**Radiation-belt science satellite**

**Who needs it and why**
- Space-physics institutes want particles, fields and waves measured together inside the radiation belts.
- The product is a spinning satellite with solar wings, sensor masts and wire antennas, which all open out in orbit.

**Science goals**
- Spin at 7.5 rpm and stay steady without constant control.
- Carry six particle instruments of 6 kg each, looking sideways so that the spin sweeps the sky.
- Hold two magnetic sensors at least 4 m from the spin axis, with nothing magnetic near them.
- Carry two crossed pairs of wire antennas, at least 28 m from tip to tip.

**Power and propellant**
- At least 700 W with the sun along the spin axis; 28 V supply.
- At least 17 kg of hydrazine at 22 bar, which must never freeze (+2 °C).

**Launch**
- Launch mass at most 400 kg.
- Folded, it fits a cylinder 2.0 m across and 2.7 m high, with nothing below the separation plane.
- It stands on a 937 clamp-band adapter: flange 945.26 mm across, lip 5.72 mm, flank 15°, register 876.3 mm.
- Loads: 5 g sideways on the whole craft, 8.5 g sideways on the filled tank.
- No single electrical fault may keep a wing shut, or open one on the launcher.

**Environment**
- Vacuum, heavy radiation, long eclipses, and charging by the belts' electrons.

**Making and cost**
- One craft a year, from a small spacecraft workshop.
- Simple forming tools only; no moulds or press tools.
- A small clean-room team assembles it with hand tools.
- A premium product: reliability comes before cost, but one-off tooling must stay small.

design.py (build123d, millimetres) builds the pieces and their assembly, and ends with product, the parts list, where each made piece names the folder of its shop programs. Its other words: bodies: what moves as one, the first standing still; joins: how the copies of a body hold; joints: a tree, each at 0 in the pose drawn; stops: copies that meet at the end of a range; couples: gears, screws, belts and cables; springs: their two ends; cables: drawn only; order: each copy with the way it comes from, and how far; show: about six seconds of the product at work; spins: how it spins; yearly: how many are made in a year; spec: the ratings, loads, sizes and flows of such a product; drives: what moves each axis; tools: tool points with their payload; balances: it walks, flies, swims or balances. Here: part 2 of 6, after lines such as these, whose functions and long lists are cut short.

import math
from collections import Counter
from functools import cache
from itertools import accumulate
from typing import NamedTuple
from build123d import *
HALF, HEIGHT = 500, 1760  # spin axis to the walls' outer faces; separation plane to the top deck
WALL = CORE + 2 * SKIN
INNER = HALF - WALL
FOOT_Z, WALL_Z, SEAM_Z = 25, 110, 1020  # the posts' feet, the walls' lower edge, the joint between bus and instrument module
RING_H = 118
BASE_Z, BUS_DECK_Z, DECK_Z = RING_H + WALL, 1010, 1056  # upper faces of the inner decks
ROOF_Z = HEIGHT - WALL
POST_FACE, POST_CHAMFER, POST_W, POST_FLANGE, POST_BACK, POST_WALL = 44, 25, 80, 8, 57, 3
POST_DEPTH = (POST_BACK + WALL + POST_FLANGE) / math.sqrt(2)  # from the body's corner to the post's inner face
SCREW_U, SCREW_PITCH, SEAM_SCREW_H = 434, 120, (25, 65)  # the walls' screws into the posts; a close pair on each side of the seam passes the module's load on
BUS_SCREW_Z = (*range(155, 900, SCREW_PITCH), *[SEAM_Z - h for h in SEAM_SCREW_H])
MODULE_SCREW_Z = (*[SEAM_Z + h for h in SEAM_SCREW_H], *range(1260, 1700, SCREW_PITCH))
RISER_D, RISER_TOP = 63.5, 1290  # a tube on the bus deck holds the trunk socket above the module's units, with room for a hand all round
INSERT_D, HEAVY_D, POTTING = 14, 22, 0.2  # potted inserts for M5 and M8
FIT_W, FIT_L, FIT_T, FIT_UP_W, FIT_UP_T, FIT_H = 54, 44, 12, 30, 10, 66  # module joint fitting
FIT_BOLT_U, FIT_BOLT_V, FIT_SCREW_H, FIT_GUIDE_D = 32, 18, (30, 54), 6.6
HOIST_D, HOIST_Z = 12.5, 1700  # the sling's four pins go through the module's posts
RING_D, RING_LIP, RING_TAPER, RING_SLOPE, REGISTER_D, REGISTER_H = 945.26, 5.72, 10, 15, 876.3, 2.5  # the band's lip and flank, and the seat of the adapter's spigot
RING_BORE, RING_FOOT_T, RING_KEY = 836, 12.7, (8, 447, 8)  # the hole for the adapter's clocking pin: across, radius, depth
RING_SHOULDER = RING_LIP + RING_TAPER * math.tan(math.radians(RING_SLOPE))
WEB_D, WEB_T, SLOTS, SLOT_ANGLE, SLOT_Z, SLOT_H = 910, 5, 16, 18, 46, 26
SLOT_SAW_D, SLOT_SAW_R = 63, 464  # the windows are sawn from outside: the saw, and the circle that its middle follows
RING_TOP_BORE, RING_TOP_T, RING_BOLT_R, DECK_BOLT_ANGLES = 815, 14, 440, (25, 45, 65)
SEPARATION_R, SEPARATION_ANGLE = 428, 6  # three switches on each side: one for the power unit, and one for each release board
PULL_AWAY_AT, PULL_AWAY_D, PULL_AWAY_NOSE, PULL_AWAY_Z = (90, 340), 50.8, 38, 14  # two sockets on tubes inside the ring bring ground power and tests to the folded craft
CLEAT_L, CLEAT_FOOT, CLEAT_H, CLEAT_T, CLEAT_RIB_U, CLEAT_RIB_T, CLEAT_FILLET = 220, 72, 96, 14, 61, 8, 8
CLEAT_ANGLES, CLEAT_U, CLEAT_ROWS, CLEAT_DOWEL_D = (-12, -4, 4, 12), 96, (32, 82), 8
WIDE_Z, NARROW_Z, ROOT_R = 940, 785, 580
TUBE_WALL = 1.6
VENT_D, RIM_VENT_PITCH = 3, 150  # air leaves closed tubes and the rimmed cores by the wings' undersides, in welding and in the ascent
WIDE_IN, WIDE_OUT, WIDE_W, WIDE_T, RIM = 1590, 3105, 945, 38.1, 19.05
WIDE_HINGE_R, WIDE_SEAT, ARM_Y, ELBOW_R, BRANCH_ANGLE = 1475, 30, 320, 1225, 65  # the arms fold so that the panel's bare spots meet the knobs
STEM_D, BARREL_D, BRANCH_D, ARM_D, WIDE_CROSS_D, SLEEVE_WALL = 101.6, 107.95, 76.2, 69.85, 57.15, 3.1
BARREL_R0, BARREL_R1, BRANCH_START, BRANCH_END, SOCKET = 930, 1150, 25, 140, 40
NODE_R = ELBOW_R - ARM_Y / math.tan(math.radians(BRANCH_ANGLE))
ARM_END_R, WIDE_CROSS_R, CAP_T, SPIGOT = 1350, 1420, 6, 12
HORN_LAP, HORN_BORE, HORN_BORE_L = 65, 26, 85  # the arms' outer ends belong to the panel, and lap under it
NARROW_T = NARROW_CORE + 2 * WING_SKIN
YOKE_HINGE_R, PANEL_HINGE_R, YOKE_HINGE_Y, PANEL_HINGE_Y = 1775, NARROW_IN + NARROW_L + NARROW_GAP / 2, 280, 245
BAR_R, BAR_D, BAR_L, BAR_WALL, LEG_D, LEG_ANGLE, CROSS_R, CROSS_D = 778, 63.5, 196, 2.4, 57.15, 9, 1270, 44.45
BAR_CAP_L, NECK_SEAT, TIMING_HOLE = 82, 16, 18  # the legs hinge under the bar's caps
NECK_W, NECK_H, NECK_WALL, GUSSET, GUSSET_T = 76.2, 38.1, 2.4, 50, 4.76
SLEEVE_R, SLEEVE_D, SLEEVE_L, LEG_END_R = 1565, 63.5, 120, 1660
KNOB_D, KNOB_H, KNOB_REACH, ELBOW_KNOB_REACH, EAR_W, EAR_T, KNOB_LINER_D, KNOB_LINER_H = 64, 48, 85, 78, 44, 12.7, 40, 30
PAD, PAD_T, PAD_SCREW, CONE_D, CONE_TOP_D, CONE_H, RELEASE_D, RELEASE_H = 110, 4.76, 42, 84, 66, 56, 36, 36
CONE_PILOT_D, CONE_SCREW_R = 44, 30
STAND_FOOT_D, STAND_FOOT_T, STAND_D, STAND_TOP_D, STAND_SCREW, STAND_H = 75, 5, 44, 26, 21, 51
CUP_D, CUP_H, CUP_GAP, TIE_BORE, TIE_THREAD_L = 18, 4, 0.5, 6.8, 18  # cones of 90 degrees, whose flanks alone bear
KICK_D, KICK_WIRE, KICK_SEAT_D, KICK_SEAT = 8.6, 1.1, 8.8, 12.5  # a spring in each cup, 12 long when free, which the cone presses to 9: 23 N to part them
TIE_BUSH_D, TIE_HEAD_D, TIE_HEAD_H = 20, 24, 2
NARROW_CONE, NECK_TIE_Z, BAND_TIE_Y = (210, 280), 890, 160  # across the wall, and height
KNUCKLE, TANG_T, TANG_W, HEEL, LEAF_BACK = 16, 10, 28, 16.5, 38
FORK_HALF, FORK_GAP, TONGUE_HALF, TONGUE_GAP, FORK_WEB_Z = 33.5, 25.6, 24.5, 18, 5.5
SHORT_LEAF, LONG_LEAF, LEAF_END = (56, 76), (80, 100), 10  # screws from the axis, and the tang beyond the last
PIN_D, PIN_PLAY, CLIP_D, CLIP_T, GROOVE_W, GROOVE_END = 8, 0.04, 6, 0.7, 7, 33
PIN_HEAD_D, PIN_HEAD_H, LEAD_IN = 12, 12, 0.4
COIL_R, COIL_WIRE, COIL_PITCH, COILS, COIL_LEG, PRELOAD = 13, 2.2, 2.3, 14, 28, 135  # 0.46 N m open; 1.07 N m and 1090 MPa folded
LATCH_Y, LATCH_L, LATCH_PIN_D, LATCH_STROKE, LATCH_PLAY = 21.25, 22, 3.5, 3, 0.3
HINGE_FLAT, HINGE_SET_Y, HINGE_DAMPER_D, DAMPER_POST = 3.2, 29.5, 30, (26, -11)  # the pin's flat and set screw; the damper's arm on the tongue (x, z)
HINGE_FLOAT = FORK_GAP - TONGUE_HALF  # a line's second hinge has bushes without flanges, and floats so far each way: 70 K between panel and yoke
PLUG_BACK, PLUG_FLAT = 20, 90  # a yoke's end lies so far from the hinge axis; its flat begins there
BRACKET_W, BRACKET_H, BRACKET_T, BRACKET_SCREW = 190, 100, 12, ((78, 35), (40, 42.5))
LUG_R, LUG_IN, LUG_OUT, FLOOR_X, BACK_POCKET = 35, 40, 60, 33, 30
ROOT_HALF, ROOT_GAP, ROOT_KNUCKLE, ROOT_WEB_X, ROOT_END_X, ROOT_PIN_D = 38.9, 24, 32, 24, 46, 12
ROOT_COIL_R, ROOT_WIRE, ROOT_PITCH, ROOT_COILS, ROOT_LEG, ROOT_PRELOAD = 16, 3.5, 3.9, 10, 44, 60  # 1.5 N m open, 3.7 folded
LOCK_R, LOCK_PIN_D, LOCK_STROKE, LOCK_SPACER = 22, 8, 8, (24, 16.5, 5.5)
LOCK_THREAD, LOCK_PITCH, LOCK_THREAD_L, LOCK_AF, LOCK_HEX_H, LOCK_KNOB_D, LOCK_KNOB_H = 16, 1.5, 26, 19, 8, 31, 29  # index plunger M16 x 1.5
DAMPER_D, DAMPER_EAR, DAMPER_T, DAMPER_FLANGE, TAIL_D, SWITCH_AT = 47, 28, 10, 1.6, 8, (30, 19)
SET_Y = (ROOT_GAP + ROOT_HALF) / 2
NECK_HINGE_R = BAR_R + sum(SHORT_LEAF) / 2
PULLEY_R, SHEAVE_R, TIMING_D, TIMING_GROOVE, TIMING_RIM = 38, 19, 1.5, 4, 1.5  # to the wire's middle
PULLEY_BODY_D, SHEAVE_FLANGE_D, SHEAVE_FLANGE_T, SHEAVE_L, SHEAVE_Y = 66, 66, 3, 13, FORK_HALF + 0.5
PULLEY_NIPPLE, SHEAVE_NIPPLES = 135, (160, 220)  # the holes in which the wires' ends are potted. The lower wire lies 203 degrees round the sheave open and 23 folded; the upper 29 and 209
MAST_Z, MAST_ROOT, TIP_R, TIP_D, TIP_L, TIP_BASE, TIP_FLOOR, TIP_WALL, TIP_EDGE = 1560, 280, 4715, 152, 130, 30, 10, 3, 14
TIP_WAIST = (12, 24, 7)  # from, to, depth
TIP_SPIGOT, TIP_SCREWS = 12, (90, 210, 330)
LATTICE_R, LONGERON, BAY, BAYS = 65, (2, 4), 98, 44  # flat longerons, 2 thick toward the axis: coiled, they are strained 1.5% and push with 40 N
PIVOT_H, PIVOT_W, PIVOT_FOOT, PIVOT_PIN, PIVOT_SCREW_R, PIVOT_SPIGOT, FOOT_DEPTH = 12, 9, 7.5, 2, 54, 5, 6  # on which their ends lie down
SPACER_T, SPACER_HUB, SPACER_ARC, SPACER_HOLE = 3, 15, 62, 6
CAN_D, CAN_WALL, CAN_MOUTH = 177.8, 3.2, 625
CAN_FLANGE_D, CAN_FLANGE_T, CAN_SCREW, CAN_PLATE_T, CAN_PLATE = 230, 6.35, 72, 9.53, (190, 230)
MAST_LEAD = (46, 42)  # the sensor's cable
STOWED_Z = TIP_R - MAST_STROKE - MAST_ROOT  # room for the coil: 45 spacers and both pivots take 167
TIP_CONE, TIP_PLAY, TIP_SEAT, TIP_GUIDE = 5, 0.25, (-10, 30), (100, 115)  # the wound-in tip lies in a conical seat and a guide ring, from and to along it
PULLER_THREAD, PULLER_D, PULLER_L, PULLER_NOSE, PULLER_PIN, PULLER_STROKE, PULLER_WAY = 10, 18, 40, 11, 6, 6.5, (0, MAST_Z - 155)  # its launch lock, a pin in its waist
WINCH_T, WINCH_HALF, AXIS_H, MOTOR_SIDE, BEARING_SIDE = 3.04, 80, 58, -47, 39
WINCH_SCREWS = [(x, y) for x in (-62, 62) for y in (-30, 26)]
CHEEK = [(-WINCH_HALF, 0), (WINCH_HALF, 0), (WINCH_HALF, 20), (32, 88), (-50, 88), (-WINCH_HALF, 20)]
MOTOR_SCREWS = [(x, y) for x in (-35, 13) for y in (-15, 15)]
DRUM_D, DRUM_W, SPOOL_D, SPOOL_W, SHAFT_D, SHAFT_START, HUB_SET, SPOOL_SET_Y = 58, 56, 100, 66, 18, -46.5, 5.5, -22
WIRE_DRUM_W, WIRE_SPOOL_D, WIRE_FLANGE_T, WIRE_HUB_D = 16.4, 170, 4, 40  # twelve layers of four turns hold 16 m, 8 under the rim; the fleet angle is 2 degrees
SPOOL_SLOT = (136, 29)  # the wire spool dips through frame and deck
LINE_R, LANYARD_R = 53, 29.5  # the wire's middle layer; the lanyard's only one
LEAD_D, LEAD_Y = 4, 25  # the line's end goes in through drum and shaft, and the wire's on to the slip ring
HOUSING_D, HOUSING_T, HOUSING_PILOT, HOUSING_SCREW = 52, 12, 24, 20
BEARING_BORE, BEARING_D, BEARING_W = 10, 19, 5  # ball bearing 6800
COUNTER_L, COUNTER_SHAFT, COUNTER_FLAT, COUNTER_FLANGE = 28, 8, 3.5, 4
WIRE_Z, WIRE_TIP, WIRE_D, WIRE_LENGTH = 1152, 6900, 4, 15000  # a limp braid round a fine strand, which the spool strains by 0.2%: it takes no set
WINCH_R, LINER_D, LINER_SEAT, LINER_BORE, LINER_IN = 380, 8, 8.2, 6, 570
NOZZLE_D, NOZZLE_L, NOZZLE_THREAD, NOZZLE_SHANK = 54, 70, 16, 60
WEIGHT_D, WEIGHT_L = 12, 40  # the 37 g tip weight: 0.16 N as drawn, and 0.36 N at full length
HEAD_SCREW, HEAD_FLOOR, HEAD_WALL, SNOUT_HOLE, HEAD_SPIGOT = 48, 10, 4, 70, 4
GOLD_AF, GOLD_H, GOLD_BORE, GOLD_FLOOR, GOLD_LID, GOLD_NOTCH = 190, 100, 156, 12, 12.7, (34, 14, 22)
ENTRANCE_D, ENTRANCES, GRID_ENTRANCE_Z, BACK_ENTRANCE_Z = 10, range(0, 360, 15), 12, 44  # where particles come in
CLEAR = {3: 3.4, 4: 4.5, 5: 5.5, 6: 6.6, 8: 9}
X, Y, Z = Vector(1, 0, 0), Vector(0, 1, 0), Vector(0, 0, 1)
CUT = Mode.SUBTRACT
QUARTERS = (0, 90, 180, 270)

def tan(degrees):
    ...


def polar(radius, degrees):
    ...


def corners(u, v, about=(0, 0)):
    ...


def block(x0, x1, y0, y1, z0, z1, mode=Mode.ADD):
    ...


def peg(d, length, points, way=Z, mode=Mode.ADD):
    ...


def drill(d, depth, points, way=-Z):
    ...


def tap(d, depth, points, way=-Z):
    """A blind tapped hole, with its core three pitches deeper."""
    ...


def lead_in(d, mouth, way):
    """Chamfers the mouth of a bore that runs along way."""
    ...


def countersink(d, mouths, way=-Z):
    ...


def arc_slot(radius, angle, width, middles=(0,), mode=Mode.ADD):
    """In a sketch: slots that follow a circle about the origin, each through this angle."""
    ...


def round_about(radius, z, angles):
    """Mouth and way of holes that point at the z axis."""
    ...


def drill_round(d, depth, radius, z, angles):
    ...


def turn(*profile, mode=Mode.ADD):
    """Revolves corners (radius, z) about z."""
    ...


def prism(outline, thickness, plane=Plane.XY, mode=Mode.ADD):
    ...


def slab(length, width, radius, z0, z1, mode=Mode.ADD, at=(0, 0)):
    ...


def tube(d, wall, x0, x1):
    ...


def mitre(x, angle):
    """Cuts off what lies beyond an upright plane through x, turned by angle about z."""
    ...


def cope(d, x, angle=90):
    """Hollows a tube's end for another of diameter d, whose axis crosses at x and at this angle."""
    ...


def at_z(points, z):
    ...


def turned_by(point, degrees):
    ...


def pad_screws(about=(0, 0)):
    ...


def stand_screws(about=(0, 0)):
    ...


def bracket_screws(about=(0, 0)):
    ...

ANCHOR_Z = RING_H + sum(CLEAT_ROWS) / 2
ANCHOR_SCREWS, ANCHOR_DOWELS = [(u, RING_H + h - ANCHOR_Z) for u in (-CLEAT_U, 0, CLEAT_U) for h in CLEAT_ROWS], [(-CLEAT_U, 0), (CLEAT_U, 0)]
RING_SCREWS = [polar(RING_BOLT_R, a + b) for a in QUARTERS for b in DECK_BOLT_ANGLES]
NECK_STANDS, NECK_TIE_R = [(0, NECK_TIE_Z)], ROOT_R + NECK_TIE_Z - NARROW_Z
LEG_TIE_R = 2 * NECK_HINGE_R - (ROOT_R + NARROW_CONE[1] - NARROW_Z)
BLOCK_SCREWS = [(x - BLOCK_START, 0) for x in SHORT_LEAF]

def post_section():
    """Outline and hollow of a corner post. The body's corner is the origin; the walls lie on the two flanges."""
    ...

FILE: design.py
def post_holes(z0, z1, screws):
    """Tapped holes (size, mouth, way, depth) of a post that stands from z0 to z1."""
    inner, u = -POST_DEPTH / math.sqrt(2), SCREW_U - HALF
    holes = [(5, (-WALL, u, z - z0), -X, POST_FLANGE) for z in screws] + [(5, (u, -WALL, z - z0), -Y, POST_FLANGE) for z in screws]
    return holes + [(6, (inner, inner, SEAM_Z - z0 + (h if z1 > SEAM_Z else -h)), (X + Y).normalized(), 14) for h in FIT_SCREW_H]


BUS_POST, MODULE_POST = (FOOT_Z, SEAM_Z, BUS_SCREW_Z), (SEAM_Z, ROOF_Z, MODULE_SCREW_Z)
NOZZLE_HOLE = (NOZZLE_THREAD + 0.5, (-POST_CHAMFER / 2, -POST_CHAMFER / 2, WIRE_Z - SEAM_Z), -(X + Y).normalized(), POST_DEPTH - POST_CHAMFER / math.sqrt(2))
HOIST_HOLE = (HOIST_D, (-POST_CHAMFER / 2, -POST_CHAMFER / 2, HOIST_Z - SEAM_Z), *NOZZLE_HOLE[2:])


@cache
def make_post(z0, z1, screws):
    outline, hollow = post_section()
    with BuildPart() as post:
        prism(outline, z1 - z0)
        prism(hollow, z1 - z0, mode=CUT)
        for d, mouth, way, depth in post_holes(z0, z1, screws) + [NOZZLE_HOLE, HOIST_HOLE] * (z1 > WIRE_Z):
            drill(d, depth, [mouth], way)
    return post.part


FIT_BOLTS = [(FIT_BOLT_U, s * FIT_BOLT_V) for s in (-1, 1)]


@cache
def make_joint_fitting(tapped):
    flare = (FIT_W - FIT_UP_W) / 2
    half = [(0, -FIT_UP_W / 2), (FIT_UP_T, -FIT_UP_W / 2), (FIT_UP_T + flare, -FIT_W / 2), (FIT_L, -FIT_W / 2)]
    with BuildPart() as fitting:
        prism(half + [(x, -y) for x, y in half[::-1]], FIT_T)
        fillet(fitting.edges().filter_by(Axis.Z).group_by(Axis.X)[1], 7)
        block(0, FIT_UP_T, -FIT_UP_W / 2, FIT_UP_W / 2, FIT_T, FIT_H)
        drill(CLEAR[6], FIT_UP_T, [(0, 0, h) for h in FIT_SCREW_H], X)
        drill(6 if tapped else CLEAR[6], FIT_T, at_z(FIT_BOLTS, FIT_T))
        drill(6 if tapped else FIT_GUIDE_D, FIT_T, [(FIT_BOLT_U, 0, FIT_T)])  # the dowel is pressed in below and guides above
    return fitting.part


CLEAT_BOLTS, CLEAT_PIN = [(y, INNER - x) for x, y in (polar(RING_BOLT_R, a) for a in CLEAT_ANGLES)], (0, INNER - RING_BOLT_R)
CLEAT_SCREWS, CLEAT_DOWELS = ([(u, 0, ANCHOR_Z - RING_H + v) for u, v in points] for points in (ANCHOR_SCREWS, ANCHOR_DOWELS))


@cache
def make_cleat():
    """Its back, y = 0, lies on the wall. A wedge, with three bays milled out between its ribs."""
    inner, outer = CLEAT_RIB_U - CLEAT_RIB_T / 2, CLEAT_RIB_U + CLEAT_RIB_T / 2
    with BuildPart() as cleat:
        prism([(0, 0), (CLEAT_FOOT, 0), (CLEAT_FOOT, CLEAT_T), (CLEAT_T, CLEAT_H), (0, CLEAT_H)], CLEAT_L, Plane.YZ.offset(-CLEAT_L / 2))
        with BuildSketch(Plane.XZ.offset(-CLEAT_FOOT)):
            with Locations(*[(s * (inner + outer), CLEAT_T + CLEAT_H) for s in (-1, 0, 1)]):
                RectangleRounded(2 * inner, 2 * CLEAT_H, CLEAT_FILLET)
        extrude(amount=CLEAT_FOOT - CLEAT_T, mode=CUT)
        drill(CLEAR[8], CLEAT_T, at_z(CLEAT_BOLTS, CLEAT_T))
        drill(CLEAT_DOWEL_D, CLEAT_T, [(*CLEAT_PIN, CLEAT_T)])
        drill(8, CLEAT_T, CLEAT_SCREWS, Y)
        drill(CLEAT_DOWEL_D, CLEAT_T, CLEAT_DOWELS, Y)
    return cleat.part


RISER_L, PULL_AWAY_L = RISER_TOP - BUS_DECK_Z + WALL, BASE_Z - PULL_AWAY_Z
SEPARATION_AT = [turned_by((0, s * SEPARATION_R), a) for a in (0, -SEPARATION_ANGLE, SEPARATION_ANGLE) for s in (-1, 1)]
RING_TAPS, RING_PINS = RING_SCREWS + [polar(RING_BOLT_R, a + b) for a in QUARTERS for b in CLEAT_ANGLES], [polar(RING_BOLT_R, a) for a in QUARTERS]
SLOT_MIDDLES = [(k + 0.5) * 360 / SLOTS for k in range(SLOTS)]
SLOT_SWEEP = SLOT_ANGLE - 2 * math.degrees(math.sqrt((SLOT_SAW_D / 2) ** 2 - (SLOT_SAW_R - WEB_D / 2) ** 2) / SLOT_SAW_R)  # of the saw's middle


@cache
def make_ring():
    r, register, web, under = RING_D / 2, REGISTER_D / 2, WEB_D / 2, RING_H - RING_TOP_T
    with BuildPart() as ring:
        turn((RING_BORE / 2, REGISTER_H), (register, REGISTER_H), (register, 0), (r, 0), (r, RING_LIP), (r - RING_TAPER, RING_SHOULDER), (web, RING_SHOULDER), (web, RING_H),
             (RING_TOP_BORE / 2, RING_H), (RING_TOP_BORE / 2, under), (web - WEB_T, under), (web - WEB_T, RING_FOOT_T), (RING_BORE / 2, RING_FOOT_T))
        with BuildSketch(Plane.XY.offset(SLOT_Z)):
            arc_slot(SLOT_SAW_R, SLOT_SWEEP, SLOT_SAW_D, SLOT_MIDDLES)
        extrude(amount=SLOT_H, mode=CUT)
        drill(8, RING_TOP_T, at_z(RING_TAPS, RING_H))
        drill(CLEAT_DOWEL_D, RING_TOP_T, at_z(RING_PINS, RING_H))
        drill(8, RING_FOOT_T, at_z(SEPARATION_AT, RING_FOOT_T))
        drill(RING_KEY[0], RING_KEY[2], [(RING_KEY[1], 0, 0)], Z)
    return ring.part


@cache
def make_flat_ring(d, bore, thickness, hole=0, holes=()):
    with BuildPart() as ring:
        with BuildSketch():
            Circle(d / 2)
            Circle(bore / 2, mode=CUT)
            if holes:
                with Locations(*holes):
                    Circle(hole / 2, mode=CUT)
        extrude(amount=thickness)
    return ring.part


# Hinges

def tang(way, screws):
    """The strip that a leaf is screwed on by."""
    with BuildSketch(Plane.XY.offset(-KNUCKLE), mode=Mode.PRIVATE) as plan:
        half, back = (FORK_HALF, LEAF_BACK) if way < 0 else (TONGUE_HALF, GROOVE_END)
        side = [(HEEL, half), (back, half), (back + half - TANG_W / 2, TANG_W / 2), (screws[-1] + LEAF_END, TANG_W / 2)]
        Polygon(*[(way * x, y) for x, y in side + [(x, -y) for x, y in side[::-1]]], align=None)
        fillet([v for v in plan.vertices() if abs(abs(v.X) - side[2][0]) < 0.01], 7)
    extrude(plan.sketch, TANG_T, dir=Z)
    drill(CLEAR[5], TANG_T, [(way * x, 0, -KNUCKLE) for x in screws], Z)


def leg_groove(way):
    """The groove in whose floor one leg of the spring bears."""
    with BuildSketch(Plane.XY.offset(-COIL_R - COIL_WIRE / 2), mode=Mode.PRIVATE) as plan:
        with Locations((way * (GROOVE_END + HEEL - GROOVE_W) / 2, way * (TONGUE_GAP - GROOVE_W / 2))):
            SlotOverall(GROOVE_END - HEEL + GROOVE_W, GROOVE_W)
    extrude(plan.sketch, 2 * KNUCKLE, mode=CUT)


@cache
def make_fork(screws):
    with BuildPart() as fork:
        peg(2 * KNUCKLE, 2 * FORK_HALF, [(0, -FORK_HALF, 0)], Y)
        block(-HEEL, 0, -FORK_HALF, FORK_HALF, -KNUCKLE, KNUCKLE)
        block(-HEEL, KNUCKLE, -FORK_GAP, FORK_GAP, -KNUCKLE, KNUCKLE, CUT)
        block(-LEAF_BACK, -HEEL, -FORK_HALF, FORK_HALF, -KNUCKLE, FORK_WEB_Z)
        tang(-1, screws)
        leg_groove(-1)
        drill(PIN_D, 2 * FORK_HALF, [(0, -FORK_HALF, 0)], Y)
        lead_in(PIN_D, (0, -FORK_HALF, 0), Y)
        drill(8, LEAF_BACK - HEEL, [(-HEEL, LATCH_Y, 0)], -X)  # M8 for the latch
        drill(4, KNUCKLE, [(0, HINGE_SET_Y, KNUCKLE)])
    return fork.part


LATCH_GROOVE = LATCH_PIN_D + LATCH_PLAY
POST_HOLE, SHEAVE_HOLE = ((DAMPER_POST[0], s * TONGUE_HALF, DAMPER_POST[1]) for s in (1, -1))


@cache
def make_tongue(screws):
    with BuildPart() as tongue:
        peg(2 * KNUCKLE, 2 * TONGUE_HALF, [(0, -TONGUE_HALF, 0)], Y)
        heel = -KNUCKLE * math.sqrt(1 - (KNUCKLE / HEEL) ** 2) * 2  # the stop face begins here, under the latch
        prism([(-KNUCKLE, 0), (-HEEL, heel), (-HEEL, -KNUCKLE), (HEEL, -KNUCKLE), (HEEL, TANG_T - KNUCKLE), (KNUCKLE, TANG_T - KNUCKLE), (KNUCKLE, 0)], 2 * TONGUE_HALF, Plane.XZ.offset(-TONGUE_HALF))
        block(-HEEL, HEEL, -TONGUE_GAP, TONGUE_GAP, -KNUCKLE, KNUCKLE, CUT)
        tang(1, screws)
        leg_groove(1)
        drill(PIN_D + 2, 2 * TONGUE_HALF, [(0, -TONGUE_HALF, 0)], Y)
        for s in (-1, 1):
            lead_in(PIN_D + 2, (0, s * TONGUE_HALF, 0), -s * Y)
        block(-HEEL, LATCH_STROKE + 1 - HEEL, TONGUE_GAP, TONGUE_HALF, -LATCH_GROOVE / 2, LATCH_GROOVE / 2, CUT)  # open at both ends, so that the latch doesn't stop the float
        drill(4, TONGUE_HALF - TONGUE_GAP + 1, [POST_HOLE], -Y)
        tap(4, 9, [SHEAVE_HOLE], Y)
    return tongue.part


DAMPER_Y, POST_SEAT = FORK_HALF + HINGE_FLOAT + 0.2, 4  # the damper floats with the tongue; its screw bears so high on its arm
CLIP_Z = FORK_HALF + DAMPER_Y + DAMPER_T + HINGE_FLOAT + 0.2
FLAT_START = FORK_HALF + HINGE_SET_Y - 3


@cache
def make_hinge_pin():
    r, head, end = (PIN_D - PIN_PLAY) / 2, (PIN_HEAD_D - PIN_PLAY) / 2, CLIP_Z + 3
    with BuildPart() as pin:
        turn((0, -PIN_HEAD_H), (head - 0.5, -PIN_HEAD_H), (head, 0.5 - PIN_HEAD_H), (head, 0), (r, 0), (r, CLIP_Z), (CLIP_D / 2, CLIP_Z), (CLIP_D / 2, CLIP_Z + 0.8), (r, CLIP_Z + 0.8), (r, end - 0.6), (r - 0.6, end), (0, end))
        block(HINGE_FLAT, PIN_D, -r, r, FLAT_START, end, CUT)  # for the set screw and the damper
    return pin.part


@cache
def make_torsion_spring(radius, wire, pitch, coils, leg, hand):
    """Wound about z; both legs leave at y = -radius, one toward -x and one toward +x."""
    height = coils * pitch
    with BuildPart() as spring:
        with BuildSketch(Plane.XZ):
            with Locations((radius, 0)):
                SlotOverall(height + wire, wire, rotation=90)
        revolve(axis=Axis.Z)
        peg(wire - 0.02, leg, [(0, -radius, -hand * height / 2)], -X)
        peg(wire - 0.02, leg, [(0, -radius, hand * height / 2)], X)
    return spring.part


@cache
def make_arbor(d, bore, length):
    with BuildPart() as arbor:
        turn((bore / 2, -length / 2), (d / 2 - 0.5, -length / 2), (d / 2, 0.5 - length / 2), (d / 2, length / 2 - 0.5), (d / 2 - 0.5, length / 2), (bore / 2, length / 2))
    return arbor.part


ARBOR, ROOT_ARBOR = (21, PIN_D + 0.2, 2 * TONGUE_GAP - 0.4), (25, ROOT_PIN_D + 0.2, 2 * ROOT_GAP - 0.4)
SPRING, ROOT_SPRING = (COIL_R, COIL_WIRE, COIL_PITCH, COILS, COIL_LEG, -1), (ROOT_COIL_R, ROOT_WIRE, ROOT_PITCH, ROOT_COILS, ROOT_LEG, 1)
ROOT_LEG_Y = ROOT_COILS * ROOT_PITCH / 2
BRACKET_BACK = HALF - ROOT_R


@cache
def make_root_bracket():
    with BuildPart() as bracket:
        with BuildSketch(Plane.YZ.offset(BRACKET_BACK)):
            RectangleRounded(BRACKET_W, BRACKET_H, 10)
        extrude(amount=BRACKET_T)
        block(BRACKET_BACK + BRACKET_T, 0, -LUG_OUT, LUG_OUT, -LUG_R, LUG_R)
        peg(2 * LUG_R, 2 * LUG_OUT, [(0, -LUG_OUT, 0)], Y)
        block(-FLOOR_X, LUG_R, -LUG_IN, LUG_IN, -LUG_R, LUG_R, CUT)
        with BuildSketch(Plane.YZ.offset(BRACKET_BACK)):
            RectangleRounded(2 * LUG_OUT - 20, 2 * LUG_R - 10, 7)
        extrude(amount=BACK_POCKET, mode=CUT)
        drill(CLEAR[5], BRACKET_T, [(BRACKET_BACK, y, z) for y, z in bracket_screws()], X)
        drill(ROOT_PIN_D + 2, 2 * LUG_OUT, [(0, -LUG_OUT, 0)], Y)
        drill(LOCK_THREAD, LUG_OUT - LUG_IN, [(-LOCK_R, -LUG_OUT, 0)], Y)
        tap(4, 11, [(0, LUG_OUT, s * DAMPER_EAR) for s in (-1, 1)], -Y)
        drill(ROOT_WIRE + 0.2, -BRACKET_BACK - FLOOR_X, [(-FLOOR_X, -ROOT_LEG_Y, ROOT_COIL_R + 0.1)], -X)
        drill(8, -BRACKET_BACK - FLOOR_X, [(-FLOOR_X, *SWITCH_AT)], -X)  # M8 for the switch
    return bracket.part


@cache
def make_root_tongue():
    with BuildPart() as tongue:
        peg(2 * ROOT_KNUCKLE, 2 * ROOT_HALF, [(0, -ROOT_HALF, 0)], Y)
        block(0, ROOT_END_X, -ROOT_HALF, ROOT_HALF, -ROOT_KNUCKLE, ROOT_KNUCKLE)
        prism([(0, 0), (0, ROOT_KNUCKLE), (-FLOOR_X, ROOT_KNUCKLE), (-FLOOR_X, 12), (-ROOT_KNUCKLE, 0)], 2 * ROOT_HALF, Plane.XZ.offset(-ROOT_HALF))  # the heel, which stops it open
        block(-FLOOR_X, ROOT_WEB_X, -ROOT_GAP, ROOT_GAP, -FLOOR_X, ROOT_KNUCKLE, CUT)
        drill(ROOT_PIN_D, 2 * ROOT_HALF, [(0, -ROOT_HALF, 0)], Y)
        lead_in(ROOT_PIN_D, (0, -ROOT_HALF, 0), Y)
        drill(LOCK_PIN_D + LATCH_PLAY, LOCK_STROKE + 1, [(-LOCK_R, -ROOT_HALF, 0)], Y)
        drill(ROOT_WIRE + 0.2, ROOT_END_X - ROOT_WEB_X, [(ROOT_END_X, ROOT_LEG_Y, ROOT_COIL_R + 0.1)], -X)
        drill(6, ROOT_KNUCKLE, [(0, SET_Y, ROOT_KNUCKLE)])
    return tongue.part


ROOT_PIN_L = 2 * LUG_OUT + 0.2
PIN_FLAT = 1


@cache
def make_root_pin():
    r, end = (ROOT_PIN_D - PIN_PLAY) / 2, ROOT_PIN_L + DAMPER_T
    with BuildPart() as pin:
        turn((0, -3), (7.2, -3), (7.7, -2.5), (7.7, 0), (r, 0), (r, ROOT_PIN_L - 1), (r - 0.6, ROOT_PIN_L - 0.4), (TAIL_D / 2 - 0.02, ROOT_PIN_L - 0.4), (TAIL_D / 2 - 0.02, end - 0.5), (TAIL_D / 2 - 0.52, end), (0, end))
        seat = LUG_OUT + 0.2 + SET_Y
        block(ROOT_PIN_D / 2 - PIN_FLAT, ROOT_PIN_D, -r, r, seat - 4.5, seat + 4.5, CUT)  # for the set screw
        block(TAIL_D / 2 - PIN_FLAT, ROOT_PIN_D, -r, r, ROOT_PIN_L - 0.4, end, CUT)  # drives the damper
    return pin.part


# Yokes. Tubes lie along x.

YOKE_START = ROOT_R + ROOT_END_X
STEM_L = BARREL_R0 + SOCKET - YOKE_START - CAP_T


@cache
def make_tube(d, wall, length):
    with BuildPart() as piece:
        tube(d, wall, 0, length)
    return piece.part


@cache
def make_stem_cap():
    r, inside = STEM_D / 2, STEM_D / 2 - TUBE_WALL - 0.05
    with BuildPart() as cap:
        turn((3, 0), (r, 0), (r, CAP_T), (inside, CAP_T), (inside, CAP_T + SPIGOT - 1), (inside - 1, CAP_T + SPIGOT), (inside - 4, CAP_T + SPIGOT), (inside - 4, CAP_T), (3, CAP_T))
    return cap.part


@cache
def make_barrel():
    """The node of a wide yoke; the branches meet at the origin."""
    with BuildPart() as barrel:
        tube(BARREL_D, SLEEVE_WALL, BARREL_R0 - NODE_R, BARREL_R1 - NODE_R)
        for s in (-1, 1):
            drill(BRANCH_D + 0.2, BARREL_D, [(0, 0, 0)], Vector(*polar(1, s * BRANCH_ANGLE), 0))
    return barrel.part


@cache
def make_tube_cap(d, wall):
    r, inside = d / 2, d / 2 - wall - 0.05
    with BuildPart() as cap:
        turn((3, -CAP_T), (inside - 0.5, -CAP_T), (inside, 0.5 - CAP_T), (inside, 0), (r, 0), (r, 2), (r - 8, CAP_T), (3, CAP_T))
    return cap.part


@cache
def make_mitred_tube(length, d=ARM_D, angle=BRANCH_ANGLE / 2):
    """Square at x = 0, and mitred at its far end."""
    with BuildPart() as piece:
        tube(d, TUBE_WALL, 0, length + d)
        mitre(length, -angle)
    return piece.part


ARM_END_L = WIDE_HINGE_R - PLUG_BACK - ARM_END_R
ARM_HOLES = [WIDE_HINGE_R - x - ARM_END_R for x in SHORT_LEAF]
ARM_FLAT = WIDE_HINGE_R - PLUG_FLAT - ARM_END_R


@cache
def make_arm_end():
    """Turned about z; the hinge's seat faces +x."""
    r, inside = ARM_D / 2, ARM_D / 2 - TUBE_WALL - 0.05
    with BuildPart() as end:
        turn((inside - 3, -SPIGOT), (inside - 1, -SPIGOT), (inside, 1 - SPIGOT), (inside, 0), (r, 0), (r, ARM_END_L - 3), (r - 3, ARM_END_L), (0, ARM_END_L), (0, ARM_FLAT - 6), (inside - 3, ARM_FLAT - 6))
        block(WIDE_SEAT, r, -r, r, ARM_FLAT, ARM_END_L, CUT)
        tap(5, 13, [(WIDE_SEAT, 0, z) for z in ARM_HOLES], -X)
        drill(HORN_BORE, ARM_END_L - ARM_FLAT, [(0, 0, ARM_FLAT - 6)], Z)  # saves 100 g
    return end.part


HORN_START = WIDE_HINGE_R + PLUG_BACK
HORN_STEP, HORN_L = WIDE_IN - HORN_START - 0.5, WIDE_IN + HORN_LAP - HORN_START
HORN_HOLES, HORN_SCREWS = [x - PLUG_BACK for x in SHORT_LEAF], [WIDE_IN + RIM + x - HORN_START for x, y in BLOCK_SCREWS]


@cache
def make_horn():
    """The outer end of an arm, turned about z. The hinge's seat faces +x, flush with the panel, which lies on the step."""
    r = ARM_D / 2
    with BuildPart() as horn:
        turn((HORN_BORE / 2, 0), (r - 3, 0), (r, 3), (r, HORN_L), (0, HORN_L), (0, HORN_BORE_L), (HORN_BORE / 2, HORN_BORE_L))
        block(WIDE_SEAT, r, -r, r, 0, HORN_L, CUT)
        block(WIDE_SEAT - WIDE_T, r, -r, r, HORN_STEP, HORN_L, CUT)
        block(-r, -WIDE_SEAT, -r, r, HORN_SCREWS[0] - 10, HORN_L, CUT)
        tap(5, 13, [(WIDE_SEAT, 0, z) for z in HORN_HOLES], -X)
        drill(CLEAR[5], r, [(-r, 0, z) for z in HORN_SCREWS], X)
    return horn.part


@cache
def make_cross_tube(d, mate, half, angle=0):
    """Coped at both ends for tubes of diameter mate, whose axes cross at +-half and spread by angle."""
    with BuildPart() as piece:
        tube(d, TUBE_WALL, -half, half)
        cope(mate, half, 90 - angle)
        cope(mate, -half, 90 + angle)
        drill(VENT_D, d, [(0, 0, 0)])
    return piece.part


@cache
def make_root_bar():
    with BuildPart() as bar:
        tube(BAR_D, BAR_WALL, 0, BAR_L)
        drill(VENT_D, BAR_D, [(BAR_L / 2, 0, 0)])
    return bar.part


@cache
def make_neck():
    length = BAR_R - YOKE_START
    with BuildPart() as neck:
        with BuildSketch(Plane.YZ):
            RectangleRounded(NECK_W, NECK_H, 2 * NECK_WALL)
            RectangleRounded(NECK_W - 2 * NECK_WALL, NECK_H - 2 * NECK_WALL, NECK_WALL, mode=CUT)
        extrude(amount=length)
        cope(BAR_D, length)
        drill(TIE_BUSH_D + POTTING, NECK_H, [(NECK_TIE_R - YOKE_START, 0, NECK_H / 2)])
    return neck.part


@cache
def make_gusset():
    with BuildPart() as gusset:
        prism([(0, 0), (GUSSET, 0), (GUSSET, 5), (5, GUSSET), (0, GUSSET)], GUSSET_T)
    return gusset.part


LEG_SEAT_R = YOKE_HINGE_R - sum(SHORT_LEAF) / 2


def leg_y(r):
    return YOKE_HINGE_Y - (LEG_SEAT_R - r) * tan(LEG_ANGLE)


def along_leg(r):
    return (r - BAR_R) / math.cos(math.radians(LEG_ANGLE))

NECK_HINGE_Y = leg_y(NECK_HINGE_R + sum(SHORT_LEAF) / 2)
LEG_START_R = NECK_HINGE_R + YOKE_HINGE_R - LEG_END_R
LEG_L = along_leg(LEG_END_R) - along_leg(LEG_START_R)
LEG_VENT = along_leg(CROSS_R) - along_leg(LEG_START_R)
TIMING_Y = NECK_HINGE_Y - SHEAVE_Y - SHEAVE_L + TIMING_RIM + TIMING_GROOVE / 2
BAR_CAP_FLAT = NECK_HINGE_Y - FORK_HALF - 0.5 - BAR_L / 2
BAR_CAP_HOLES = [(NECK_HINGE_R - x - BAR_R, NECK_HINGE_Y - BAR_L / 2) for x in SHORT_LEAF]


@cache
def make_leg():
    """It vents into the cross tube, which lies toward -y."""
    with BuildPart() as leg:
        tube(LEG_D, TUBE_WALL, 0, LEG_L)
        drill(VENT_D, LEG_D, [(LEG_VENT, 0, 0)], -Y)
    return leg.part


@cache
def make_bar_cap():
    """Turned about z; the hinge's seat faces +x."""
    r, inside = BAR_D / 2, BAR_D / 2 - BAR_WALL - 0.05
    with BuildPart() as cap:
        turn((inside - 3, -SPIGOT), (inside - 1, -SPIGOT), (inside, 1 - SPIGOT), (inside, 0), (r, 0), (r, BAR_CAP_L - 4), (r - 4, BAR_CAP_L), (0, BAR_CAP_L), (0, 0), (inside - 3, 0))
        block(NECK_SEAT, r, -r, r, BAR_CAP_FLAT, BAR_CAP_L, CUT)
        tap(5, 13, [(NECK_SEAT, y, z) for y, z in BAR_CAP_HOLES], -X)
        drill(TIMING_HOLE, BAR_D, [(0, r, TIMING_Y - BAR_L / 2)], -Y)  # the timing wire passes one cap, the wing's cable the other
    return cap.part


def wire_groove(radius, z):
    """The rims and groove of a pulley that ends at z, from the inner rim outward."""
    floor, rim = radius - TIMING_D / 2, radius + 2
    far = z - TIMING_RIM
    near = far - TIMING_GROOVE
    return [(rim, near), (floor, near), (floor, far), (rim, far), (rim, z)]


PULLEY_L = TIMING_Y + TIMING_GROOVE / 2 + TIMING_RIM - LUG_OUT - DAMPER_FLANGE
PULLEY_SCREWS = [(s * DAMPER_EAR, 0) for s in (-1, 1)]


@cache
def make_pulley():
    """It stands over the root's damper, on the same screws."""
    bore, body, rim = DAMPER_D / 2 + 0.1, PULLEY_BODY_D / 2, PULLEY_L - 2 * TIMING_RIM - TIMING_GROOVE
    with BuildPart() as pulley:
        turn((bore, 0), (body, 0), (body, rim), (PULLEY_R + 2, rim), *wire_groove(PULLEY_R, PULLEY_L), (bore, PULLEY_L))
        drill(CLEAR[4], PULLEY_L, at_z(PULLEY_SCREWS, PULLEY_L))
        drill_round(4, PULLEY_R + 3 - bore, PULLEY_R + 2, PULLEY_L - TIMING_RIM - TIMING_GROOVE / 2, (PULLEY_NIPPLE,))
    return pulley.part


SHEAVE_SPACER = (7, CLEAR[4], SHEAVE_Y - TONGUE_HALF)
SHEAVE_SCREW = (DAMPER_POST[1], -DAMPER_POST[0])
SHEAVE_BORE = PIN_HEAD_D + 2  # seat of a wrapped bush 12 x 14 x 12, ISO 3547


@cache
def make_sheave():
    """Its dry bush rides on a hinge pin's head, and it is screwed to the tongue."""
    bore, flange = SHEAVE_BORE / 2, SHEAVE_FLANGE_D / 2
    with BuildPart() as sheave:
        turn((bore, 0), (flange, 0), (flange, SHEAVE_FLANGE_T), (SHEAVE_R + 2, SHEAVE_FLANGE_T), *wire_groove(SHEAVE_R, SHEAVE_L), (bore, SHEAVE_L))
        lead_in(SHEAVE_BORE, (0, 0, SHEAVE_L), -Z)
        drill(CLEAR[4], SHEAVE_FLANGE_T, [(*SHEAVE_SCREW, SHEAVE_FLANGE_T)])
        drill_round(4, 10, SHEAVE_R + 2, SHEAVE_L - TIMING_RIM - TIMING_GROOVE / 2, SHEAVE_NIPPLES)
    return sheave.part


LEG_SEAT = along_leg(LEG_SEAT_R) - along_leg(LEG_END_R)
LEG_END_L, LEG_FLAT = LEG_SEAT + 40, LEG_SEAT - 28
LEG_HOLES = [(-y, LEG_SEAT + z) for z, y in (polar(s * (SHORT_LEAF[1] - SHORT_LEAF[0]) / 2, -LEG_ANGLE) for s in (-1, 1))]


@cache
def make_leg_end(seat):
    """Turned about z, with a seat toward +x and -x, so that it serves both legs."""
    r, inside = LEG_D / 2, LEG_D / 2 - TUBE_WALL - 0.05
    with BuildPart() as end:
        turn((inside - 3, -SPIGOT), (inside - 1, -SPIGOT), (inside, 1 - SPIGOT), (inside, 0), (r, 0), (r, LEG_END_L - 2), (r - 2, LEG_END_L), (0, LEG_END_L), (0, LEG_FLAT - 6), (inside - 3, LEG_FLAT - 6))
        for s in (-1, 1):
            block(s * seat, s * r, -r, r, LEG_FLAT, LEG_END_L, CUT)
        drill(5, 2 * seat, [(seat, y, z) for y, z in LEG_HOLES], -X)
    return end.part


@cache
def make_ear(reach, notch):
    """Carries a knob at the origin; the far end lies on a tube, or with a notch on the elbow."""
    back = EAR_W / 2 * tan(notch)
    with BuildPart() as ear:
        with BuildSketch():
            Polygon((0, -EAR_W / 2), (reach + back, -EAR_W / 2), (reach, 0), (reach + back, EAR_W / 2), (0, EAR_W / 2), align=None)
            Circle(KNOB_D / 2, mode=CUT)
        extrude(amount=EAR_T)
    return ear.part


LEG_EAR, ELBOW_EAR = (KNOB_REACH - SLEEVE_D / 2, 0), (ELBOW_KNOB_REACH - ARM_D / 2 / math.cos(math.radians(BRANCH_ANGLE / 2)), BRANCH_ANGLE / 2)


TIE_EAR_REACH = (leg_y(LEG_TIE_R) - NARROW_CONE[0]) * math.cos(math.radians(LEG_ANGLE)) - SLEEVE_D / 2


@cache
def make_tie_ear():
    """Carries a tie bush at the origin; the far end lies on a leg's sleeve."""
    with BuildPart() as ear:
        with BuildSketch():
            Circle(EAR_W / 2)
            Rectangle(TIE_EAR_REACH, EAR_W, align=(Align.MIN, Align.CENTER))
            Circle((TIE_BUSH_D + POTTING) / 2, mode=CUT)
        extrude(amount=EAR_T)
    return ear.part


KNOB_LINER = (KNOB_LINER_D, TIE_BUSH_D + POTTING, KNOB_LINER_H)


@cache
def make_knob():
    """On a wide yoke a tie bush is potted in its liner; on a narrow one the liner takes a pin of the weight-relief rig."""
    r, h, seat, bore = KNOB_D / 2, KNOB_H / 2, KNOB_LINER_D / 2 + 0.05, (TIE_BUSH_D + 1) / 2
    with BuildPart() as knob:
        turn((bore, -h), (r - 7, -h), (r, 7 - h), (r, h - 5), (r - 5, h), (seat, h), (seat, h - KNOB_LINER_H), (bore, h - KNOB_LINER_H))
    return knob.part


# Hold-downs. With the wings folded, these are the heights above the wall at which cups and cones meet

def cone_on(z):
    """The corners of a cone that stands on a face at z."""
    return [(CUP_D / 2, z), (CUP_D / 2 - CUP_H, z + CUP_H), (TIE_BORE / 2, z + CUP_H)]


YOKE_H = ROOT_R - HALF
LEGS_H = YOKE_H + 2 * (NECK_SEAT + KNUCKLE)
WIDE_CUP_H = YOKE_H + WIDE_SEAT + 2 * KNUCKLE - TIE_HEAD_H
NARROW_CUP_H = LEGS_H + NARROW_T / 2 + 2 * KNUCKLE - TIE_HEAD_H
STAND_CUP_H, CONE_CUP_H, TALL_STAND_H = STAND_H + CUP_GAP, PAD_T + CONE_H + CUP_GAP, WIDE_CUP_H - CUP_GAP
BETWEEN = KNUCKLE - CUP_GAP / 2  # each narrow panel's bush reaches half way to the other
KICK_L = KICK_SEAT - CUP_H + CUP_GAP  # from its seat to the cone's tip

# Head and whole length, and whether it ends in a cone or in the thread for the tie's screw
TIE_BUSHES = {
    "Knob bush": (YOKE_H - KNOB_H / 2 - STAND_CUP_H, WIDE_CUP_H - CUP_GAP - STAND_CUP_H, True),
    "Neck bush": (YOKE_H - NECK_H / 2 - STAND_CUP_H, NARROW_CUP_H - CUP_GAP - STAND_CUP_H, True),
    "Leg bush": (LEGS_H - EAR_T / 2 - CONE_CUP_H, NARROW_CUP_H - CUP_GAP - CONE_CUP_H, True),
    "Inner panel bush": (TIE_HEAD_H, TIE_HEAD_H + NARROW_T + BETWEEN, True),
    "Outer panel bush": (BETWEEN, BETWEEN + NARROW_T, False),
    "Wide panel bush": (TIE_HEAD_H, TIE_HEAD_H + WIDE_T, False),
}


@cache
def make_tie_bush(name):
    """Its cup opens at z = 0."""
    (head, length, cone), r, mouth, bore, seat = TIE_BUSHES[name], TIE_BUSH_D / 2, CUP_D / 2 - CUP_GAP, TIE_BORE / 2, KICK_SEAT_D / 2
    with BuildPart() as bush:
        turn((bore, KICK_SEAT), (seat, KICK_SEAT), (seat, mouth - seat), (mouth, 0), (TIE_HEAD_D / 2, 0), (TIE_HEAD_D / 2, head), (r, head), (r, length - 0.5), (r - 0.5, length),
             *(cone_on(length) if cone else [(bore, length)]))
        if not cone:
            drill(8, TIE_THREAD_L, [(0, 0, length)])
    return bush.part


@cache
def make_stand(height):
    room, r, top = RELEASE_D / 2 + 0.05, STAND_D / 2, STAND_TOP_D / 2
    with BuildPart() as stand:
        turn((room, 0), (STAND_FOOT_D / 2, 0), (STAND_FOOT_D / 2, STAND_FOOT_T), (r, STAND_FOOT_T), (r, RELEASE_H + 4), (top, STAND_H - 2), (top, height), *cone_on(height), (TIE_BORE / 2, RELEASE_H), (room, RELEASE_H))
        drill(CLEAR[5], STAND_FOOT_T, at_z(stand_screws(), STAND_FOOT_T))
        countersink(5, at_z(stand_screws(), STAND_FOOT_T))
    return stand.part


CONE_SCREWS, CONE_PILOT_L = [polar(CONE_SCREW_R, a) for a in (15, 135, 255)], PAD_T - 0.5


@cache
def make_pad():
    with BuildPart() as pad:
        slab(PAD, PAD, 8, 0, PAD_T)
        drill(CONE_PILOT_D + 0.2, PAD_T, [(0, 0, PAD_T)])
        drill(CLEAR[5], PAD_T, at_z(pad_screws(), PAD_T))
        countersink(5, at_z(pad_screws(), PAD_T))
        drill(CLEAR[4], PAD_T, at_z(CONE_SCREWS, PAD_T))
        countersink(4, at_z(CONE_SCREWS, 0), Z)
    return pad.part


@cache
def make_cone():
    """Its pilot goes through the pad, so that the release unit comes out from behind."""
    room, pilot, roof = RELEASE_D / 2 + 0.05, CONE_PILOT_D / 2, RELEASE_H - PAD_T
    with BuildPart() as cone:
        turn((room, -CONE_PILOT_L), (pilot - 0.5, -CONE_PILOT_L), (pilot, 0.5 - CONE_PILOT_L), (pilot, 0), (CONE_D / 2, 0), (CONE_D / 2, 4), (CONE_TOP_D / 2, 16), (CONE_TOP_D / 2, CONE_H - 3),
             (CONE_TOP_D / 2 - 3, CONE_H), *cone_on(CONE_H), (TIE_BORE / 2, roof), (room, roof))
        tap(4, 9, at_z(CONE_SCREWS, 0), Z)
    return cone.part


# Masts

LONGERON_ANGLES = (30, 150, 270)
LONGERONS, PIVOT_SCREWS = ([polar(r, a) for a in LONGERON_ANGLES] for r in (LATTICE_R, PIVOT_SCREW_R))
LATTICE_L = TIP_R - MAST_ROOT - 2 * PIVOT_H  # from pin to pin
PLATE_SINK = CAN_PLATE_T - 6
CAN_PLATE_DROP = (CAN_PLATE[1] - CAN_PLATE[0]) / 2
CAN_PLATE_SCREWS = [(y, x - LANYARD_R) for x, y in WINCH_SCREWS]


@cache
def make_lattice():
    """Three glass-fibre longerons and their three-armed spacers, as they stand when out. Coiled, it is the spring that drives the mast."""
    first, (thick, wide) = (LATTICE_L - BAYS * BAY) / 2, LONGERON
    with BuildPart() as lattice:
        with BuildSketch(*[Plane.XY.offset(first + k * BAY - SPACER_T / 2) for k in range(BAYS + 1)]):
            Circle(LATTICE_R + thick / 2 + 1.5)
            Circle(SPACER_HOLE / 2, mode=CUT)
            with PolarLocations(SPACER_HUB + SPACER_ARC, 3, start_angle=90):
                Circle(SPACER_ARC, mode=CUT)
        extrude(amount=SPACER_T)
        for angle in LONGERON_ANGLES:
            with BuildSketch(Plane(origin=(*polar(LATTICE_R, angle), 0), x_dir=Z, z_dir=(*polar(1, angle), 0))):
                with Locations((LATTICE_L / 2, 0)):
                    Rectangle(LATTICE_L, wide)
                with Locations((0, 0), (LATTICE_L, 0)):
                    Circle(PIVOT_W / 2 - 1)
                    Circle(PIVOT_PIN / 2 + 0.02, mode=CUT)
            extrude(amount=thick / 2, both=True)
    return lattice.part


@cache
def make_pivot():
    """A clevis whose pin points at the mast's axis, toward -x."""
    w, gap, screw = PIVOT_W / 2, LONGERON[0] / 2 + 0.1, PIVOT_SCREW_R - LATTICE_R
    with BuildPart() as pivot:
        block(screw - w, w, -w, w, 0, PIVOT_FOOT)
        for s in (-1, 1):
            block(s * gap, s * w, -w, w, PIVOT_FOOT, PIVOT_H + w - 0.5)
        peg(PIVOT_PIN, PIVOT_W, [(-w, 0, PIVOT_H)], X)
        peg(PIVOT_SPIGOT, FOOT_DEPTH - 1, [(0, 0, 0)], -Z)
        drill(3, PIVOT_FOOT, [(screw, 0, PIVOT_FOOT)])
    return pivot.part


PULLER_Z = TIP_WAIST[0] + PULLER_PIN / 2 + 0.1  # along the tip
TIP_RING_R = CAN_D / 2 - CAN_WALL - 0.05


@cache
def make_can_tube():
    with BuildPart() as piece:
        tube(CAN_D, CAN_WALL, 0, CAN_MOUTH - MAST_ROOT)
        drill(PULLER_THREAD + 0.5, CAN_WALL + 1, [(STOWED_Z + PULLER_Z, -CAN_D / 2, 0)], Y)
    return piece.part


@cache
def make_tip_seat():
    """The wound-in tip's base lies at z = 0."""
    (z0, z1), lip, bore = TIP_SEAT, TIP_D / 2 - TIP_CONE, TIP_D / 2 + TIP_PLAY
    with BuildPart() as seat:
        turn((lip + 2, z0), (TIP_RING_R - 1, z0), (TIP_RING_R, z0 + 1), (TIP_RING_R, z1), (bore + 3, z1), (bore, z1 - 3), (bore, TIP_CONE + TIP_PLAY), (lip, 0), (lip, z0 + 2))
        drill_round(PULLER_THREAD, TIP_RING_R - bore + 1, TIP_RING_R, PULLER_Z, (270,))
    return seat.part


@cache
def make_tip_guide():
    (z0, z1), bore = TIP_GUIDE, TIP_D / 2 + TIP_PLAY
    with BuildPart() as guide:
        turn((bore + 3, z0), (TIP_RING_R - 1, z0), (TIP_RING_R, z0 + 1), (TIP_RING_R, z1), (bore + 3, z1), (bore, z1 - 3), (bore, z0 + 3))
    return guide.part


@cache
def make_can_plate():
    with BuildPart() as plate:
        slab(*CAN_PLATE, 30, -CAN_PLATE_T, 0, at=(0, -CAN_PLATE_DROP))
        drill(PIVOT_SPIGOT + 0.1, FOOT_DEPTH, at_z(LONGERONS, 0))
        drill(CLEAR[3], CAN_PLATE_T, at_z(PIVOT_SCREWS, 0))
        drill(6.5, PLATE_SINK, at_z(PIVOT_SCREWS, -CAN_PLATE_T), Z)
        drill(5, CAN_PLATE_T, at_z(CAN_PLATE_SCREWS, 0))
        drill(6, CAN_PLATE_T, [(0, 0, 0), (*MAST_LEAD, 0)])  # lanyard and sensor cable
        drill(10, CAN_PLATE_T, at_z(corners(CAN_SCREW, CAN_SCREW), 0))  # for the driver
    return plate.part


def make_can_flange():
    return make_flat_ring(CAN_FLANGE_D, CAN_D + 0.3, CAN_FLANGE_T, CLEAR[5], tuple(corners(CAN_SCREW, CAN_SCREW)))


@cache
def make_tip_base():
    r, inside, (z0, z1, depth) = TIP_D / 2, TIP_D / 2 - TIP_WALL - 0.05, TIP_WAIST
    room, top = r - depth - TIP_WALL, TIP_BASE + TIP_SPIGOT
    with BuildPart() as base:
        turn((0, 0), (r - TIP_CONE, 0), (r, TIP_CONE), (r, z0), (r - depth, z0), (r - depth, z1), (r, z1), (r, TIP_BASE), (inside, TIP_BASE), (inside, top - 0.5), (inside - 0.5, top),
             (room, top), (room, TIP_FLOOR), (0, TIP_FLOOR))
        drill(PIVOT_SPIGOT + 0.1, FOOT_DEPTH, at_z(LONGERONS, 0), Z)
        drill(CLEAR[3], TIP_FLOOR, at_z(PIVOT_SCREWS, 0), Z)
        drill(3.4, TIP_FLOOR, [(0, 0, 0), (*MAST_LEAD, 0)], Z)  # the lanyard is potted in one; the sensor's leads pass the other
        drill_round(3, r - room + 1, r, TIP_BASE + TIP_SPIGOT / 2, TIP_SCREWS)
    return base.part


@cache
def make_tip_hood():
    r, h = TIP_D / 2, TIP_L - TIP_BASE
    with BuildPart() as hood:
        turn((r - TIP_WALL, 0), (r, 0), (r, h), (0, h), (0, h - 4), (r - TIP_EDGE, h - 4), (r - TIP_WALL, h - TIP_EDGE - 1))
        fillet(hood.edges().filter_by(GeomType.CIRCLE).group_by(Axis.Z)[-1], TIP_EDGE)
        drill_round(CLEAR[3], TIP_WALL + 1, r, TIP_SPIGOT / 2, TIP_SCREWS)
        for mouth, way in round_about(r, TIP_SPIGOT / 2, TIP_SCREWS):  # the heads must pass the canister's guide ring
            countersink(3, [mouth], way)
    return hood.part


# Winches

HOUSING_HOLES = [polar(HOUSING_SCREW, a) for a in QUARTERS]


@cache
def make_winch_frame():
    t, y0, y1 = WINCH_T, MOTOR_SIDE, BEARING_SIDE
    with BuildPart() as frame:
        with BuildSketch(Plane.YZ):
            with Locations(((y0 + y1) / 2, 100)):
                RectangleRounded(y1 - y0 + 2 * t, 200, 2 * t)
                RectangleRounded(y1 - y0, 200 - 2 * t, t, mode=CUT)
        extrude(amount=WINCH_HALF, both=True)
        prism(CHEEK, 200, Plane.XZ.offset(-100), Mode.INTERSECT)
        drill(CLEAR[5], t, at_z(WINCH_SCREWS, t))
        slab(*SPOOL_SLOT, 2, 0, t, CUT)  # for a wire's spool, or a mast's lanyard
        drill(14, t, [(0, y0, AXIS_H)], -Y)
        drill(CLEAR[4], t, [(x, y0, AXIS_H + z) for x, z in MOTOR_SCREWS], -Y)
        drill(HOUSING_PILOT + 0.3, t, [(0, y1, AXIS_H)], Y)
        drill(3, t, [(x, y1, AXIS_H + z) for x, z in HOUSING_HOLES], Y)
        drill(6, t, [(x, y1, AXIS_H + z) for x, z in MOTOR_SCREWS], Y)  # for the driver
    return frame.part


@cache
def make_spool():
    w, d = SPOOL_W / 2, DRUM_W / 2
    with BuildPart() as spool:
        turn((SHAFT_D / 2, -w), (SPOOL_D / 2, -w), (SPOOL_D / 2, -d), (DRUM_D / 2, -d), (DRUM_D / 2, d), (SPOOL_D / 2, d), (SPOOL_D / 2, w), (SHAFT_D / 2, w))
        drill(6, DRUM_D / 2, [(0, 0, SPOOL_SET_Y)], X)
        drill(LEAD_D, DRUM_D / 2, [(0, 0, LEAD_Y)], X)
    return spool.part


WIRE_LEAD = ((DRUM_D + LEAD_D) / 2 + 0.5, 0, WIRE_DRUM_W / 2 + WIRE_FLANGE_T)


@cache
def make_wire_spool():
    """Deep and narrow, so that the wire needs nothing to lay it. Only plastics touch the wire, from here to the nozzle's mouth."""
    w, d, f, hub, rim = SPOOL_W / 2, WIRE_DRUM_W / 2, WIRE_LEAD[2], WIRE_HUB_D / 2, WIRE_SPOOL_D / 2
    with BuildPart() as spool:
        turn((SHAFT_D / 2, -w), (hub, -w), (hub, -f), (rim, -f), (rim, -d), (DRUM_D / 2, -d), (DRUM_D / 2, d), (rim, d), (rim, f), (hub, f), (hub, w), (SHAFT_D / 2, w))
        drill(6, hub, [(0, 0, SPOOL_SET_Y)], X)
        drill(LEAD_D, WIRE_FLANGE_T, [WIRE_LEAD])
        drill(LEAD_D, hub, [(0, 0, LEAD_Y)], X)
    return spool.part


HOUSING_Y = BEARING_SIDE + WINCH_T
JOURNAL = HOUSING_Y + HOUSING_T - BEARING_W - SHAFT_START
SHAFT_L, TAIL_FLAT_L = JOURNAL + BEARING_W + 16, 12


@cache
def make_spool_shaft():
    r, j, tail, end = SHAFT_D / 2 - 0.02, BEARING_BORE / 2, COUNTER_SHAFT / 2 - 0.02, SHAFT_L
    with BuildPart() as shaft:
        turn((0, 0), (r - 0.5, 0), (r, 0.5), (r, JOURNAL - 15), (6.3, JOURNAL - 12.3), (6.3, JOURNAL), (j, JOURNAL), (j, JOURNAL + BEARING_W - 0.4), (j - 0.4, JOURNAL + BEARING_W), (tail, JOURNAL + BEARING_W), (tail, end - 0.5), (tail - 0.5, end), (0, end))
        drill(8.03, 13, [(0, 0, 0)], Z)
        drill(4, SHAFT_D / 2, [(0, 0, HUB_SET)], X)
        block(SHAFT_D / 2 - PIN_FLAT, SHAFT_D, -r, r, SPOOL_SET_Y - SHAFT_START - 6, SPOOL_SET_Y - SHAFT_START + 6, CUT)
        block(COUNTER_FLAT - 0.02, r, -r, r, end - TAIL_FLAT_L, end, CUT)  # drives the turn counter
        drill(LEAD_D, end + SHAFT_START - LEAD_Y + 1, [(0, 0, end)])
        drill(LEAD_D, SHAFT_D / 2, [(0, 0, LEAD_Y - SHAFT_START)], X)
    return shaft.part


@cache
def make_bearing_housing():
    r, seat, lip = HOUSING_D / 2, BEARING_D / 2, 8.3
    with BuildPart() as housing:
        turn((lip, -2.5), (HOUSING_PILOT / 2 - 0.5, -2.5), (HOUSING_PILOT / 2, -2), (HOUSING_PILOT / 2, 0), (r, 0), (r, HOUSING_T - 0.5), (r - 0.5, HOUSING_T), (seat + 0.3, HOUSING_T), (seat, HOUSING_T - 0.3), (seat, HOUSING_T - BEARING_W), (lip, HOUSING_T - BEARING_W))
        drill(CLEAR[3], HOUSING_T, at_z(HOUSING_HOLES, HOUSING_T))
    return housing.part


@cache
def make_nozzle():
    r, shank = NOZZLE_D / 2, NOZZLE_THREAD / 2
    with BuildPart() as nozzle:
        turn((LINER_D / 2 + 1, -NOZZLE_SHANK), (shank - 1.5, -NOZZLE_SHANK), (shank, 1.5 - NOZZLE_SHANK), (shank, 0), (r - 10, 0), (r, 10), (r, NOZZLE_L - 12), (r - 10, NOZZLE_L), (LINER_SEAT / 2, NOZZLE_L), (LINER_SEAT / 2, 10), (LINER_D / 2 + 1, 10))
    return nozzle.part


@cache
def make_tip_weight():
    r = WEIGHT_D / 2
    with BuildPart() as weight:
        turn((0, WEIGHT_L), (r - 1.5, WEIGHT_L), (r, WEIGHT_L - 1.5), (r, 1), (r - 1, 0), (0, 0))
        drill(WIRE_D, 10, [(0, 0, 0)], Z)  # crimped on the wire
    return weight.part


# Sensor heads. Each stands on z = 0 and is screwed from behind, through the wall, with its analyser.

HEAD_SCREWS = corners(HEAD_SCREW, HEAD_SCREW)


@cache
def make_head_cup(d, height, entrances=()):
    r = d / 2
    with BuildPart() as cup:
        turn((SNOUT_HOLE / 2, 0), (r, 0), (r, height - 1), (r - 1, height), (r - HEAD_WALL, height), (r - HEAD_WALL, HEAD_FLOOR), (SNOUT_HOLE / 2, HEAD_FLOOR))
        drill(5, HEAD_FLOOR, at_z(HEAD_SCREWS, 0), Z)
        drill_round(ENTRANCE_D, HEAD_WALL + 1, r, BACK_ENTRANCE_Z, entrances)
    return cup.part


def gold_outline():
    """A hexagon that stands on a corner, with a notch to each side of that corner."""
    with BuildSketch(mode=Mode.PRIVATE) as outline:
        r, (start, depth, width) = GOLD_AF / 2 / math.cos(math.radians(30)), GOLD_NOTCH
        tip, along, inward = Vector(0, -r), Vector(*polar(1, 30)), Vector(*polar(1, 120))
        notch = [tip + along * (start - width), tip + along * start + inward * depth, tip + along * (start + width)]
        right = [(p.X, p.Y) for p in notch] + [polar(r, -30), polar(r, 30)]
        Polygon((0, -r), *right, (0, r), *[(-x, y) for x, y in right[::-1]], align=None)
        fillet([v for v in outline.vertices() if abs(abs(v.X) - notch[1].X) < 0.01], 9)
    return outline.sketch
